We supply teaching and process laboratories, and they ask for a 10 L carboy with handles and a screw cap, to store water, buffer and culture media.
It is filled through the neck, carried to the bench, and emptied by pouring, siphon or pump.

1. Holds 10 L, with at least 1 L of air room above. The level shows from outside, with marks at 5 and 10 L and at 1 and 2 US gallons, true within 5%.
2. Bears steam at 121 °C for 20 minutes, empty and with the cap loosened. In that state it must fit a chamber 280 mm wide and 460 mm high.
3. Whatever touches the contents bears water, 70% ethanol and dilute bleach.
4. The neck is trade size 83B, so that customers can fit ported closures they already own: right-hand buttress thread, one start, two turns, pitch 10 mm, 88 mm over the crests, 80 mm at the root, flanks 10° (loaded) and 30°, mouth 64 mm. Our cap must also run on other 83B necks.
5. Closed by hand at the 3 to 6 N m usual for 83B, it doesn't leak when full and upside down.
6. One person carries it full with two hands. Either handle survives the full carboy being snatched up by it alone.
7. Weighs no more than 1.6 kg empty.
8. Stands full or empty on a 10° slope without toppling.
9. No closed pockets that hold liquid. What must come apart for washing does so with nothing sharper than a blunt spatula.
10. 20,000 a year, at a middle price: cost counts, but a leaking carboy costs us the customer.
11. The maker is a plastics moulding shop with lathes. Its hollow ware can't have walls over 5 mm, and its unscrewing mould cores stop at a pitch of 8 mm.

## Design

**What the load and the steam ask for**

Ten litres of water and a 1.44 kg carboy make 11.44 kg, or 112 N: 56 N a hand in a normal carry. The bad case is one handle snatched up alone. I take three times the full weight, 336 N, and design each handle for 350 N. Pressure is slight. Upside down, 0.38 m of water gives about 0.004 MPa at the seal.

Steam settles the body's material. Polyethylene softens near 121 °C. Polycarbonate bears it, but loses strength with repeated steaming and costs more. Natural medical polypropylene melts at about 160 °C, bears ethanol and bleach, and is translucent enough to show the level.

**Round, and how wide**

A square can would use the chamber better, but flat panels bow when they soften in steam. A round wall holds its shape, so the body is a cylinder.

The room above the 10 L mark, up to the top of the loosened cap, takes about 188 mm, and the floor 5 mm. In 460 mm that leaves 267 mm of liquid depth, so the body can't be slimmer than about 228 mm. At the other limit, 280 mm leaves no clearance in the chamber. I choose 250 mm, 15 mm clear on each side. With a 5 mm wall the inside is 240 mm across, and each litre raises the level 22 mm. The 10 L mark comes at about 229 mm and the lip at 376 mm, with about 1.9 L of room between them.

**One hollow piece, handles included**

At 20,000 a year rotational moulding is too slow, and two injection-moulded halves would need a weld right through the wetted wall. Extrusion blow moulding makes the body, neck thread and handles in one shot. The mould has two halves and parts through the axis and both handles.

The handles could be hollow, but a hollow handle is a pocket that holds media. Mine are solid: the mould squeezes two 5 mm walls into a bar 9 mm thick and 15 mm deep, so the parison must be spread past them. Each bar leaves the collar, runs parallel to the 18° shoulder and turns down onto it. The opening is about 44 mm long and 20 mm high. The span of 226 mm stays inside the body's outline.

The second root is needed. With 4 mm edge radii the bar's section modulus is about 257 mm³. Held at the collar only, with the load at the grip 29.5 mm out, it would see 350 × 29.5 / 257 = 40 MPa, above polypropylene's yield of about 30 MPa. Held at both ends and loaded mid-opening, it sees 350 × 44 / 4 / 257 = 15 MPa. A 3 mm wall would save mass but give a bar of 6 mm at most, at about 22 MPa and with a narrower edge on the fingers. So I use the shop's full 5 mm. Behind each root the inner skin dips 2.7 mm in a smooth, open dimple, which thins the lump of plastic there and still rinses out.

**A base that leaves the mould**

Blow moulding leaves a pinch-off weld across the base, and the carboy must not rock on it. A dome inside a standing ring would lock into two halves that pull sideways. I raise the base 2 mm as a vault that runs along the pull, so it slides free. A channel 20 mm wide and 1.5 mm deep crosses it along the weld; that is shallow enough to strip. Four pads are left to stand on.

**Neck and lip**

The 83B root is 80 mm and the mouth 64 mm. One straight neck would have an 8 mm wall, over the shop's limit, so the neck narrows above the thread to a 74 mm spout and keeps a 5 mm wall, with the thread's ridge standing on it. The thread is cut in the mould halves and starts square to the parting, which keeps its ends off the mould line.

A blown lip isn't true enough to seal on. The lathe sizes the mouth and turns the lip, with a bevel inside as a lead-in and one outside as a pouring edge. Between them stays a rounded crown about 3 mm wide, on a 69 mm circle.

**A thread the mould can't make**

The cap is injection moulded in white polypropylene, but its 10 mm pitch is beyond the shop's unscrewing cores. Stripping it off a plain core would stretch an 82 mm bore by 7 mm, far too much. So the lathe cuts the thread. A solid band to cut it in would be about 7 mm thick against a 3.25 mm skirt, and would sink and cool slowly. Instead, 24 lands 5 mm wide stand inside the skirt and the groove is cut through them. They cover about 47% of the circle. At 180 N of closing force the flanks carry about 0.24 MPa, so the gaps cost no strength that matters.

The groove measures 82 mm over its crests and 89 mm at its floor. Against the neck that leaves 3 mm of overlap and 0.5 mm of radial clearance at the ridge's crest. About 2 mm of axial play lets in other necks whose ridge is a little fatter.

**The gasket is the stop**

An O-ring of 3 mm squeezed 15% gives 0.45 mm of travel, little for a blown neck and a cut thread, and its groove is hard to wash. I use a plain flat ring 8 mm thick. Squeezed 15%, it gives 1.2 mm, or 43° of turn. The material is a thermoplastic elastomer (TPE) of 25 Shore A in a steam-resistant grade with a slip agent, injection moulded and gated on its edge, away from both sealing faces.

Nothing else may touch first. The cap's rim stops 4.15 mm above the body's ledge, and the ring that carries the gasket ends 0.8 mm above the lip and is narrower than the mouth.

I estimate 180 N on the lip, still to be tested. With friction of 0.2 in the thread and 0.3 on the gasket, the torque is 180 × (42.5 × 0.24 + 34.5 × 0.3) = 3,700 N mm, or 3.7 N m. The other hand holds a handle, 83.5 mm from the axis, with 44 N. The thread climbs at 2.1°, far below its friction angle of 11°, so the cap stays where it is set.

**Putting it together**

No piece is bought in. The body is trimmed, its mouth sized and its lip turned. Body and cap are washed free of chips. The gasket is stretched over the ring in the cap, the cap is screwed on, and the carboy is leak tested with low-pressure air and bagged.

**Check against the brief**

1. Volume and air room: met, 10 L plus about 1.9 L. Marks: met by calculation; a wall 0.5 mm thinner shifts the volume by about 1%. Bare bars would leave litres and gallons to be guessed, so each bar has its figure and unit beside it, about 6 mm high and 0.5 mm proud, low enough to strip from the mould.
2. Steam: to be tested for warping. Chamber: met, 250 mm wide (251 mm over the marks) and about 417 mm high with the cap loosened. The closed cap passes no air, so a carboy that cools while shut collapses; users must close it cold.
3. Chemicals: met for polypropylene; the TPE grade is to be tested.
4. 83B: the neck is met on the sizes given. Fit with other makers' ware is to be tested: the shop has no gauge for it, so the first samples must be tried with bought closures, and our cap on bought necks.
5. Seal and torque: to be tested. The estimate is 3.7 N m and 0.36 MPa on a band of the lip about 2.3 mm wide, against 0.004 MPa of water. Both hang on the soft grade; a harder one could pass 6 N m.
6. Handles: strength to be tested, grip missed. The bar sees about 15 MPa, half of yield, but the squeezed weld and the wall behind the roots are unproven. Each opening takes about two fingers, too few to hold 56 N surely with wet hands or gloves. Three gloved fingers need about 65 mm, and the bar must then be 18 mm deep to stay at about 15 MPa. Measured out from the collar, that puts the handle's outer side 54 + 65 + 18 = 137 mm from the axis, 12 mm past the body and only 3 mm clear of the chamber. Before release I must work out either an outer root that comes back onto the body's side, or a steeper shoulder that gives the length within it. The model still has the two-finger openings with their shallower bars.
7. Mass: met, 1.44 kg of the 1.6 kg allowed.
8. Slope: met. The pads reach 71 mm in the worst direction and the centre of gravity lies at about 124 mm full and 165 mm empty, so it tips at about 27° full, with the water's shift counted, and 23° empty, against the 10° asked.
9. Washing: met. The gasket has about 1.8 mm of open gap round it for a spatula. Pouring leaves a remainder behind the shoulder and the flat ledge until the carboy is upside down, and a few drops stay in the shoulder's dimples until they are rinsed or dried.
10. Price: not costed, so a middle price isn't shown. Cutting each cap's thread is the step to watch, and its time must be priced with the rest before release.
11. Shop limits: met for the plain walls, at 5 mm, and for the cap, which needs no unscrewing core. Not shown at the neck's thread: the ridge stands 4 mm solid on that wall, 9 mm in all, so whether it fills out in blowing is to be tested. If it doesn't, the inside must follow the ridge as a shallow open groove, which isn't in the model yet.

design.py (build123d, millimetres) builds the pieces and their assembly, and ends with product, the parts list, where each made piece names the folder of its shop programs. Its other words: bodies: what moves as one, the first standing still; joins: how the copies of a body hold; joints: a tree, each at 0 in the pose drawn; holds_by: the pair that keeps a setting, or hand, or load; order: each copy with the way it comes from, and how far; show: about six seconds of the product at work; comes_out: pulls right out; carries: the load of its use; yearly: how many are made in a year; spec: the ratings, loads, sizes and flows of such a product; lead: screwed in along its way.

FILE: design.py
"""Autoclavable 10 L carboy with two shoulder handles and a gasketed 83B screw cap."""
import math

from build123d import *


# Body
BODY_D = 250
HEIGHT = 389  # to the cap's crown
WALL = 5
HEEL_R = 32
PUSH_UP, PUSH_UP_W = 2, 120  # the base is raised as a vault along the mould's pull, not as a dome
WELD_UP, WELD_W = 1.5, 20  # channel that keeps the base's weld off the bench
SEAM_Z, SEAM_R, SEAM_PROUD = 50, 2, 0.1  # faint mould line above the heel
SHOULDER_Z = 252  # where the shoulder's slope would meet the side
SHOULDER_ANGLE = 18
SHOULDER_R = 36
COLLAR_D = 108
COLLAR_R = 24
LEDGE_Z = 316
LEDGE_R = 8

# Neck: the 83B finish, a right-hand buttress thread of one start on a full wall
ROOT_D, ROOT_R = 80, 1.5
THREAD_D, PITCH, TURNS = 88, 10, 2
THREAD_Z, THREAD_TURN = 329, 90  # where the load flank starts, square to the parting
LOAD_FLANK, BACK_FLANK, CREST_W, CREST_R = 10, 30, 1.5, 0.5
SPOUT_Z, SPOUT_R = 357, 8  # where the root narrows to the spout, and its blends
BORE = 64  # 83B mouth, takes a No. 13.5 stopper
LIP_Z = 376
LIP_BEVEL, LIP_ANGLE, LIP_R = 1.5, 30, 1.5  # a lead-in and a pouring edge, which leave a round crown to seal on

# Handles
HANDLE_SPAN = 226
HANDLE_Z = 312  # top of the bar at the collar
HANDLE_W = 15
HANDLE_T = 9  # two walls squeezed solid
HANDLE_R = 24
HANDLE_EDGE_R = 4
HANDLE_BLEND = 2
DIMPLE_L, DIMPLE_R, DIMPLE_DEEP, DIMPLE_BLEND = 10, 2, 2.7, 4  # the skin dips into each root
DIMPLE_Z, DIMPLE_ANGLE = 303, 26.5  # in the collar, and round the shoulder's radius

# Level marks under the right handle: litres in front of the parting line, US gallons behind it
LITRE_MARKS = (5, 10)
GALLON_MARKS = (1, 2)
GALLON = 3.785
MARK_R, MARK_PROUD = 2, 0.8
MARK_ARC, MARK_LAP = 10, 2  # degrees to its own side of the parting line and past it
FIGURE_SIZE, FIGURE_PROUD, FIGURE_GAP = 8, 0.5, 2  # figure and unit, past each bar's end and hung from its level

# Cap: an 83B closure
CAP_D, CAP_H = 101.1, 68.85
CAP_Z = HEIGHT - CAP_H
CAP_TURN = -7.5  # where it comes to rest on the seal
CAP_WALL = 3.5
DRAFT, BORE_DRAFT = 1, 0.5
RIM_H = 4.5
SKIRT_D, SKIRT_H = 96.5, 43
DRUM_D, DRUM_Z = 90.5, 46
CROWN, EDGE_R = 2, 1
RIBS, RIB_D, RIB_TOP = 24, 4.4, 42
PIP_PAIRS, PIP_GAP, PIP_CIRCLE = 6, 15, 75
PIP_D, PIP_H, PIP_DRAFT = 5, 3.8, 3
MOUTH_D, LEAD_IN = 90, 1
THROAT_D, THROAT_FROM, THROAT_Z = 81, 41, 48  # the bore narrows from skirt to drum
RING_D, RING_WALL, RING_H, RING_LEAD = 61, 2, 6, 0.5  # carries the gasket and ends above the lip

# Cap's thread: 83B, too coarse for the shop's unscrewing cores, so it is cut through a moulded land between each two ribs
CAP_MINOR, CAP_MAJOR = 82, 89
LAND_W, LAND_Z = 5, 2
GROOVE_W = 4.5  # at its floor
GROOVE_TURN, GROOVE_TURNS = -450, 4  # starts outside the mouth and ends between two lands

# Gasket: a plain flat ring that lies on its seat, drawn at its free size
GASKET_OD, GASKET_T, GASKET_R = 76, 8, 0.5
STRETCH = 1.5  # over the cap's ring
SQUEEZE = 1.2  # between lip and seat
SEAT_Z = LIP_Z + GASKET_T - SQUEEZE - CAP_Z

SLOPE, TAPER, BORE_TAPER, LOAD, BACK = (math.tan(math.radians(a)) for a in (SHOULDER_ANGLE, DRAFT, BORE_DRAFT, LOAD_FLANK, BACK_FLANK))
SIDE_TOP = SHOULDER_Z - SHOULDER_R * math.tan(math.radians(45 - SHOULDER_ANGLE / 2))
# The groove's lower flank bears on the neck's load flank
GROOVE_Z = THREAD_Z - CAP_Z + PITCH * (GROOVE_TURN + CAP_TURN - THREAD_TURN) / 360 + (CAP_MAJOR - THREAD_D) / 2 * LOAD


def corner(sketch, x, y):
    return sketch.vertices().sort_by_distance((x, y))[0]


def vessel(top, wall=0):
    """The round form up to a height: its outside, or the room within a wall."""
    side, collar, root, spout = BODY_D / 2, COLLAR_D / 2, ROOT_D / 2, BORE / 2 + WALL
    collar_z = SHOULDER_Z + (side - collar) * SLOPE
    corners = [(side, 0, HEEL_R), (side, SHOULDER_Z, SHOULDER_R), (collar, collar_z, COLLAR_R),
               (collar, LEDGE_Z, LEDGE_R), (root, LEDGE_Z, ROOT_R),
               (root, SPOUT_Z, SPOUT_R), (spout, SPOUT_Z + 2 * (root - spout), SPOUT_R)]
    with BuildPart() as form:
        with BuildSketch(Plane.YZ) as section:
            Polygon((0, 0), *[c[:2] for c in corners], (spout, HEIGHT), (0, HEIGHT), align=None)
            for x, z, radius in corners:
                fillet(corner(section, x, z), radius)
            if wall:
                mirror(about=Plane.YZ)
                offset(amount=-wall)
            Rectangle(BODY_D, top, align=Align.MIN, mode=Mode.INTERSECT)
        revolve(axis=Axis.Z)
        for plane, rise, width in ((Plane.XZ, PUSH_UP, PUSH_UP_W), (Plane.YZ, WELD_UP, WELD_W)):
            radius = width ** 2 / (8 * rise) + rise / 2
            with BuildSketch(plane), Locations((0, rise - radius)):
                Circle(radius + wall)
            extrude(amount=BODY_D, both=True, mode=Mode.SUBTRACT)
    return form.part


def coil(section, turns):
    """A section wound round the axis at the thread's pitch, turn by turn."""
    turn = sweep(section, Helix(PITCH, PITCH, THREAD_D / 2), is_frenet=True)
    return [Pos(0, 0, n * PITCH) * turn for n in range(turns)]


def neck_thread():
    """The buttress ridge, load flank down, with rounded ends."""
    foot, crest = ROOT_D / 2 - 0.5, THREAD_D / 2
    with BuildSketch(Plane.XZ) as section:
        Polygon((foot, (foot - crest) * LOAD), (crest, 0), (crest, CREST_W), (foot, CREST_W + (crest - foot) * BACK), align=None)
        fillet(section.vertices().group_by(Axis.X)[-1], CREST_R)
    start, end = (revolve(section.sketch, Axis((foot, 0, 0), (0, 0, way)), 90) for way in (-1, 1))
    return [start, *coil(section.sketch, TURNS), Pos(0, 0, TURNS * PITCH) * end]


def level(litres):
    """Height of so many litres, from the volume under the top of the straight side."""
    return SIDE_TOP + (litres * 1e6 - vessel(SIDE_TOP, WALL).volume) / (math.pi * (BODY_D / 2 - WALL) ** 2)


def handle():
    """A bar that runs out from the collar, parallel to the shoulder, and turns down onto it."""
    start, tip = COLLAR_D / 2 - WALL, HANDLE_SPAN / 2
    inner, foot = tip - HANDLE_W, SHOULDER_Z - HANDLE_W
    top = lambda x: (x, HANDLE_Z - (x - COLLAR_D / 2) * SLOPE)
    under = lambda x: (x, top(x)[1] - HANDLE_W * math.hypot(1, SLOPE))
    with BuildPart() as bar:
        with BuildSketch(Plane.XZ) as side:
            Polygon(under(start), under(inner), (inner, foot), (tip, foot), top(tip), top(start), align=None)
            fillet(corner(side, *top(tip)), HANDLE_R)
            fillet(corner(side, *under(inner)), HANDLE_R - HANDLE_W)
        extrude(amount=HANDLE_T / 2, both=True)
        edges = [e for e in bar.edges() if abs(e.center().Y) > 1 and e.center().X > start + 1 and e.center().Z > foot + 1]
        fillet(edges, HANDLE_EDGE_R)
    return bar.part


def ridge(radius, proud, arc=360):
    """A round ridge on the side wall."""
    with BuildPart() as line:
        with BuildSketch(Plane.XZ), Locations((BODY_D / 2 + proud - radius, 0)):
            Circle(radius)
        revolve(axis=Axis.Z, revolution_arc=arc)
    return line.part


def figure(text, way):
    """The raised letters beside a mark, in front of the parting line (-1) or behind it (1)."""
    start = BODY_D / 2 * math.sin(math.radians(MARK_ARC)) + FIGURE_GAP
    with BuildPart() as letters:
        with BuildSketch(Plane.YZ.offset(BODY_D / 4)), Locations((way * start, 0)):
            Text(text, FIGURE_SIZE, font_style=FontStyle.BOLD, align=(Align.MIN if way > 0 else Align.MAX, Align.MAX))
        extrude(amount=BODY_D / 2)
        Cylinder(BODY_D / 2 + FIGURE_PROUD, 4 * FIGURE_SIZE, mode=Mode.INTERSECT)
    return letters.solids()


def body_outside(top=LIP_Z):
    form, bar, thread = vessel(top), handle(), neck_thread()
    seam, mark = ridge(SEAM_R, SEAM_PROUD), ridge(MARK_R, MARK_PROUD, MARK_ARC + MARK_LAP)
    marks = [Location((0, 0, level(n)), -MARK_ARC) for n in LITRE_MARKS]
    marks += [Location((0, 0, level(n * GALLON)), -MARK_LAP) for n in GALLON_MARKS]
    figures = [Pos(0, 0, level(n)) * letter for n in LITRE_MARKS for letter in figure(f"{n} L", -1)]
    figures += [Pos(0, 0, level(n * GALLON)) * letter for n in GALLON_MARKS for letter in figure(f"{n} US gal", 1)]
    with BuildPart() as body:
        add(form)
        with PolarLocations(0, 2):
            add(bar)
        fillet(body.edges(Select.NEW).filter_by_position(Axis.Z, SIDE_TOP, LEDGE_Z), HANDLE_BLEND)
        with Locations(marks):
            add(mark)
        add(figures)
        with Locations((0, 0, SEAM_Z)):
            add(seam)
        with Locations(Location((0, 0, THREAD_Z), THREAD_TURN)):
            add(thread)
    return body.part


def body_inside():
    """The wetted room, with a smooth dimple behind each handle root."""
    form = vessel(LIP_Z + 1, WALL)
    roots = [Location((COLLAR_D / 2 - WALL, 0, DIMPLE_Z), (0, 90, 0)),
             Location((BODY_D / 2 - SHOULDER_R, 0, SIDE_TOP), (0, DIMPLE_ANGLE, 0)) * Pos(0, 0, SHOULDER_R - WALL)]
    with BuildPart() as dimple:
        with BuildSketch(Plane.XY.offset(DIMPLE_DEEP)):
            SlotOverall(DIMPLE_L, 2 * DIMPLE_R)
        extrude(amount=-WALL)
        fillet(dimple.edges().group_by(Axis.Z)[-1], 0.9 * DIMPLE_R)
    with BuildPart() as room:
        add(form)
        with PolarLocations(0, 2), Locations(roots):
            add(dimple.part)
        fillet(room.edges(Select.NEW).filter_by_position(Axis.Z, SIDE_TOP, LEDGE_Z), DIMPLE_BLEND)
    return room.part


def make_body():
    outside, room = body_outside(), body_inside()
    with BuildPart() as body:
        add(outside)
        add(room, mode=Mode.SUBTRACT)
        lip = body.faces().sort_by(Axis.Z)[-1]
        chamfer(lip.edges(), LIP_BEVEL, angle=90 - LIP_ANGLE, reference=lip)
        fillet(body.edges().group_by(Axis.Z)[-1], LIP_R)
    return body.part


def stud(d, height, draft=0):
    """A round-ended post: a grip rib or a pip."""
    tip = d / 2 - height * math.tan(math.radians(draft))
    with BuildPart() as post:
        with BuildSketch(Plane.XZ) as section:
            Polygon((0, 0), (d / 2, 0), (tip, height), (0, height), align=None)
            fillet(corner(section, tip, height), 0.9 * tip)
        revolve(axis=Axis.Z)
    return post.part


def land():
    """One of the drafted ribs in the skirt that carry the thread, chamfered toward the mouth."""
    wall, lead = MOUTH_D / 2 + 0.1, (MOUTH_D - CAP_MINOR) / 2
    drawn = (THROAT_Z - LAND_Z - lead) * BORE_TAPER
    with BuildPart() as rib:
        for z, high, wide in ((LAND_Z, 0.05, LAND_W - 1), (LAND_Z + lead, lead, LAND_W), (THROAT_Z, lead + drawn, LAND_W + 2 * drawn)):
            with BuildSketch(Plane.XY.offset(z)), Locations((wall, 0)):
                Rectangle(high, wide, align=(Align.MAX, Align.CENTER))
        loft(ruled=True)
    return rib.part


def cap_moulding():
    rim, skirt, drum, mouth, ring = CAP_D / 2, SKIRT_D / 2, DRUM_D / 2, MOUTH_D / 2, RING_D / 2
    edge_z, ring_z, ring_in = CAP_H - CROWN, SEAT_Z - RING_H, ring - RING_WALL
    edge, step = drum - (edge_z - DRUM_Z) * TAPER, skirt - (SKIRT_H - RIM_H) * TAPER
    roof_z = CAP_H - CAP_WALL
    roof_edge = (ring_in, roof_z - CROWN * (ring_in / edge) ** 2)
    seat = THROAT_D / 2 - (SEAT_Z - THROAT_Z) * BORE_TAPER
    rib = Location((skirt, 0, RIM_H - 1), (0, -DRAFT, 0)) * stud(RIB_D, RIB_TOP - RIM_H + 1)
    pip, thread_land = Pos(0, 0, edge_z) * stud(PIP_D, PIP_H, PIP_DRAFT), land()
    with BuildPart() as cap:
        with BuildSketch(Plane.XZ) as section:
            with BuildLine():
                Bezier((0, CAP_H), (edge / 2, CAP_H), (edge, edge_z))
                Polyline((edge, edge_z), (drum, DRUM_Z), (step, SKIRT_H), (skirt, RIM_H),
                         (rim - RIM_H * TAPER, RIM_H), (rim, 0), (mouth + LEAD_IN, 0),  # rim
                         (mouth, LEAD_IN), (mouth - THROAT_FROM * BORE_TAPER, THROAT_FROM), (THROAT_D / 2, THROAT_Z),  # bore
                         (seat, SEAT_Z), (ring, SEAT_Z),  # gasket seat
                         (ring, ring_z + 3 * RING_LEAD), (ring - RING_LEAD, ring_z), (ring_in + RING_H * TAPER, ring_z), roof_edge)
                Bezier(roof_edge, (ring_in / 2, roof_z), (0, roof_z))
                Line((0, roof_z), (0, CAP_H))
            make_face()
            for x, z in ((edge, edge_z), (drum, DRUM_Z), (step, SKIRT_H), (seat, SEAT_Z), roof_edge):
                fillet(corner(section, x, z), EDGE_R)
            fillet(corner(section, ring, SEAT_Z), GASKET_R)
        revolve(axis=Axis.Z)
        with PolarLocations(0, RIBS):
            add(rib)
        with PolarLocations(0, RIBS, start_angle=180 / RIBS):
            add(thread_land)
        for start in (-PIP_GAP / 2, PIP_GAP / 2):
            with PolarLocations(PIP_CIRCLE / 2, PIP_PAIRS, start_angle=start):
                add(pip)
    return cap.part


def make_cap():
    """The moulding, with the thread's groove cut through its lands."""
    floor, depth = CAP_MAJOR / 2, (CAP_MAJOR - ROOT_D) / 2
    with BuildSketch(Plane.XZ) as section:
        Polygon((floor - depth, -depth * LOAD), (floor, 0), (floor, GROOVE_W), (floor - depth, GROOVE_W + depth * LOAD), align=None)
    moulding, groove = cap_moulding(), coil(section.sketch, GROOVE_TURNS)
    with BuildPart() as cap:
        add(moulding)
        with Locations(Location((0, 0, GROOVE_Z), GROOVE_TURN)):
            add(groove, mode=Mode.SUBTRACT)
    return cap.part


def make_gasket():
    inner, outer = (RING_D - STRETCH) / 2, GASKET_OD / 2
    with BuildPart() as gasket:
        with BuildSketch(Plane.XZ), Locations(((inner + outer) / 2, 0)):
            RectangleRounded(outer - inner, GASKET_T, GASKET_R)
        revolve(axis=Axis.Z)
    return gasket.part


if __name__ == "__main__":
    assembly = Compound(children=[
        Location((0, 0, 0)) * make_body(),  # Body-1
        Location((0, 0, CAP_Z), CAP_TURN) * make_cap(),  # Cap-1
        Location((0, 0, CAP_Z + SEAT_Z - GASKET_T / 2)) * make_gasket(),  # Gasket-1
    ])

UNSCREWED = 945  # free of the thread
ON_SEAL = 360 * SQUEEZE / PITCH
LIFT = 35  # from there until the rim is over the lip
CAP_GRIP = [0, -CAP_D / 2, CAP_Z + SKIRT_H / 2]
GRIP_X = (COLLAR_D + HANDLE_SPAN) / 4
GRIP_Z = HANDLE_Z - (GRIP_X - COLLAR_D / 2) * SLOPE - HANDLE_W
SEAL = [["Gasket-1", "Body-1"], ["Cap-1", "Body-1"]]

product = {
    "name": "Autoclavable polypropylene laboratory carboy, 10 L",
    "yearly": 20000,
    "pieces": {
        "Body": {"folder": "body", "material": "PP medical", "finish": "#e0dee6 translucent plastic"},
        "Cap": {"folder": "cap", "material": "PP medical", "finish": "white plastic"},
        "Gasket": {"folder": "gasket", "material": "TPE", "finish": "white rubber"},
    },
    "bodies": {"carboy": ["Body-1"], "closure": ["Cap-1", "Gasket-1"]},
    "joins": [["Gasket-1", "Cap-1", "press"]],  # stretched over the ring
    "joints": [{"name": "cap", "type": "screw", "on": "carboy", "moves": "closure", "at": [0, 0, LIP_Z], "axis": [0, 0, 1],
                "pitch": PITCH, "range": [0, UNSCREWED], "comes_out": True, "holds_by": ["Gasket-1", "Body-1"]}],
    "order": [{"put": ["Body-1"]},
              {"group": "closure", "steps": [{"put": ["Cap-1"]}, {"put": ["Gasket-1"], "from": [0, 0, -1], "travel": CAP_H}]},
              {"put": ["@closure"], "from": [0, 0, 1], "travel": CAP_H, "lead": PITCH, "at": [0, 0, LIP_Z]}],
    "show": [{"move": {"cap": UNSCREWED}, "seconds": 3}, {"move": {"cap": 0}, "seconds": 3}],
    "carries": [{"on": ["Body-1"], "newtons": 100}],  # 10 L of water
    "spec": {
        "size": [BODY_D, BODY_D, HEIGHT - CROWN + PIP_H], "grams": 1440,
        "mates": [],  # 83B is a size of the carboy trade, for which the shop has no gauge
        "wetted": ["Body-1", "Cap-1", "Gasket-1"], "meets": ["water", "ethanol", "bleach", "autoclave"], "range_c": [0, 121],
        "loads": [{"on": "Body-1", "newtons": 350, "way": [0, 0, 1], "at": [side * GRIP_X, 0, GRIP_Z]} for side in (-1, 1)],
        "flows": [{"of": "water", "bar": 0.04, "in": [0, 0, LEDGE_Z], "out": [ROOT_D / 2 + 3, 0, CAP_Z + 1],
                   "open": {"cap": UNSCREWED}, "shut": {"cap": 0}, "bore": BORE}],
        "acts": [
            # The gasket has relaxed by a third when the cap is opened
            {"act": "screw cap open", "joint": "cap", "from": 0, "to": UNSCREWED, "grip": "Cap-1", "at": CAP_GRIP, "hold": "Body-1", "by": SEAL,
             "curve": [[0, 0], [2, 2100], [ON_SEAL / 2, 900], [ON_SEAL, 30], [UNSCREWED, 15]], "source": "worked"},
            {"act": "lift cap off", "mate": "83B neck", "from": 0, "to": LIFT, "grip": "Cap-1", "at": CAP_GRIP, "hold": "Body-1", "by": ["weight of cap and gasket"],
             "curve": [[0, 1.2], [LIFT, 1.2]], "source": "worked"},
            {"act": "put cap on", "mate": "83B neck", "from": LIFT, "to": 0, "grip": "Cap-1", "at": CAP_GRIP, "hold": "Body-1", "by": ["weight of cap and gasket"],
             "curve": [[LIFT, -1.2], [0, -1.2]], "source": "worked"},
            # 180 N on the seal at 15% of squeeze; the 3 to 6 N m of an 83B closure give 12 to 22%
            {"act": "screw cap close", "joint": "cap", "from": UNSCREWED, "to": 0, "grip": "Cap-1", "at": CAP_GRIP, "hold": "Body-1", "by": SEAL,
             "curve": [[UNSCREWED, 15], [ON_SEAL, 30], [ON_SEAL / 2, 1600], [0, 3700]], "source": "worked"},
            # Both hands lift, one at each handle; the curve is their sum
            {"act": "lift", "mate": "bench", "from": 0, "to": 100, "grip": "Body-1", "at": [GRIP_X, 0, GRIP_Z], "by": ["weight of the carboy and 10 L of water"],
             "curve": [[0, 0], [2, 112], [100, 112]], "source": "worked"},
            # Degrees of tilt with the cap off, against the force on one handle
            {"act": "pour", "mate": "beaker", "from": 0, "to": 120, "grip": "Body-1", "at": [GRIP_X, 0, GRIP_Z], "by": ["weight, shared with the hand under the base"],
             "curve": [[0, 56], [50, 56], [90, 20], [120, 7]], "source": "worked"},
        ],
    },
}
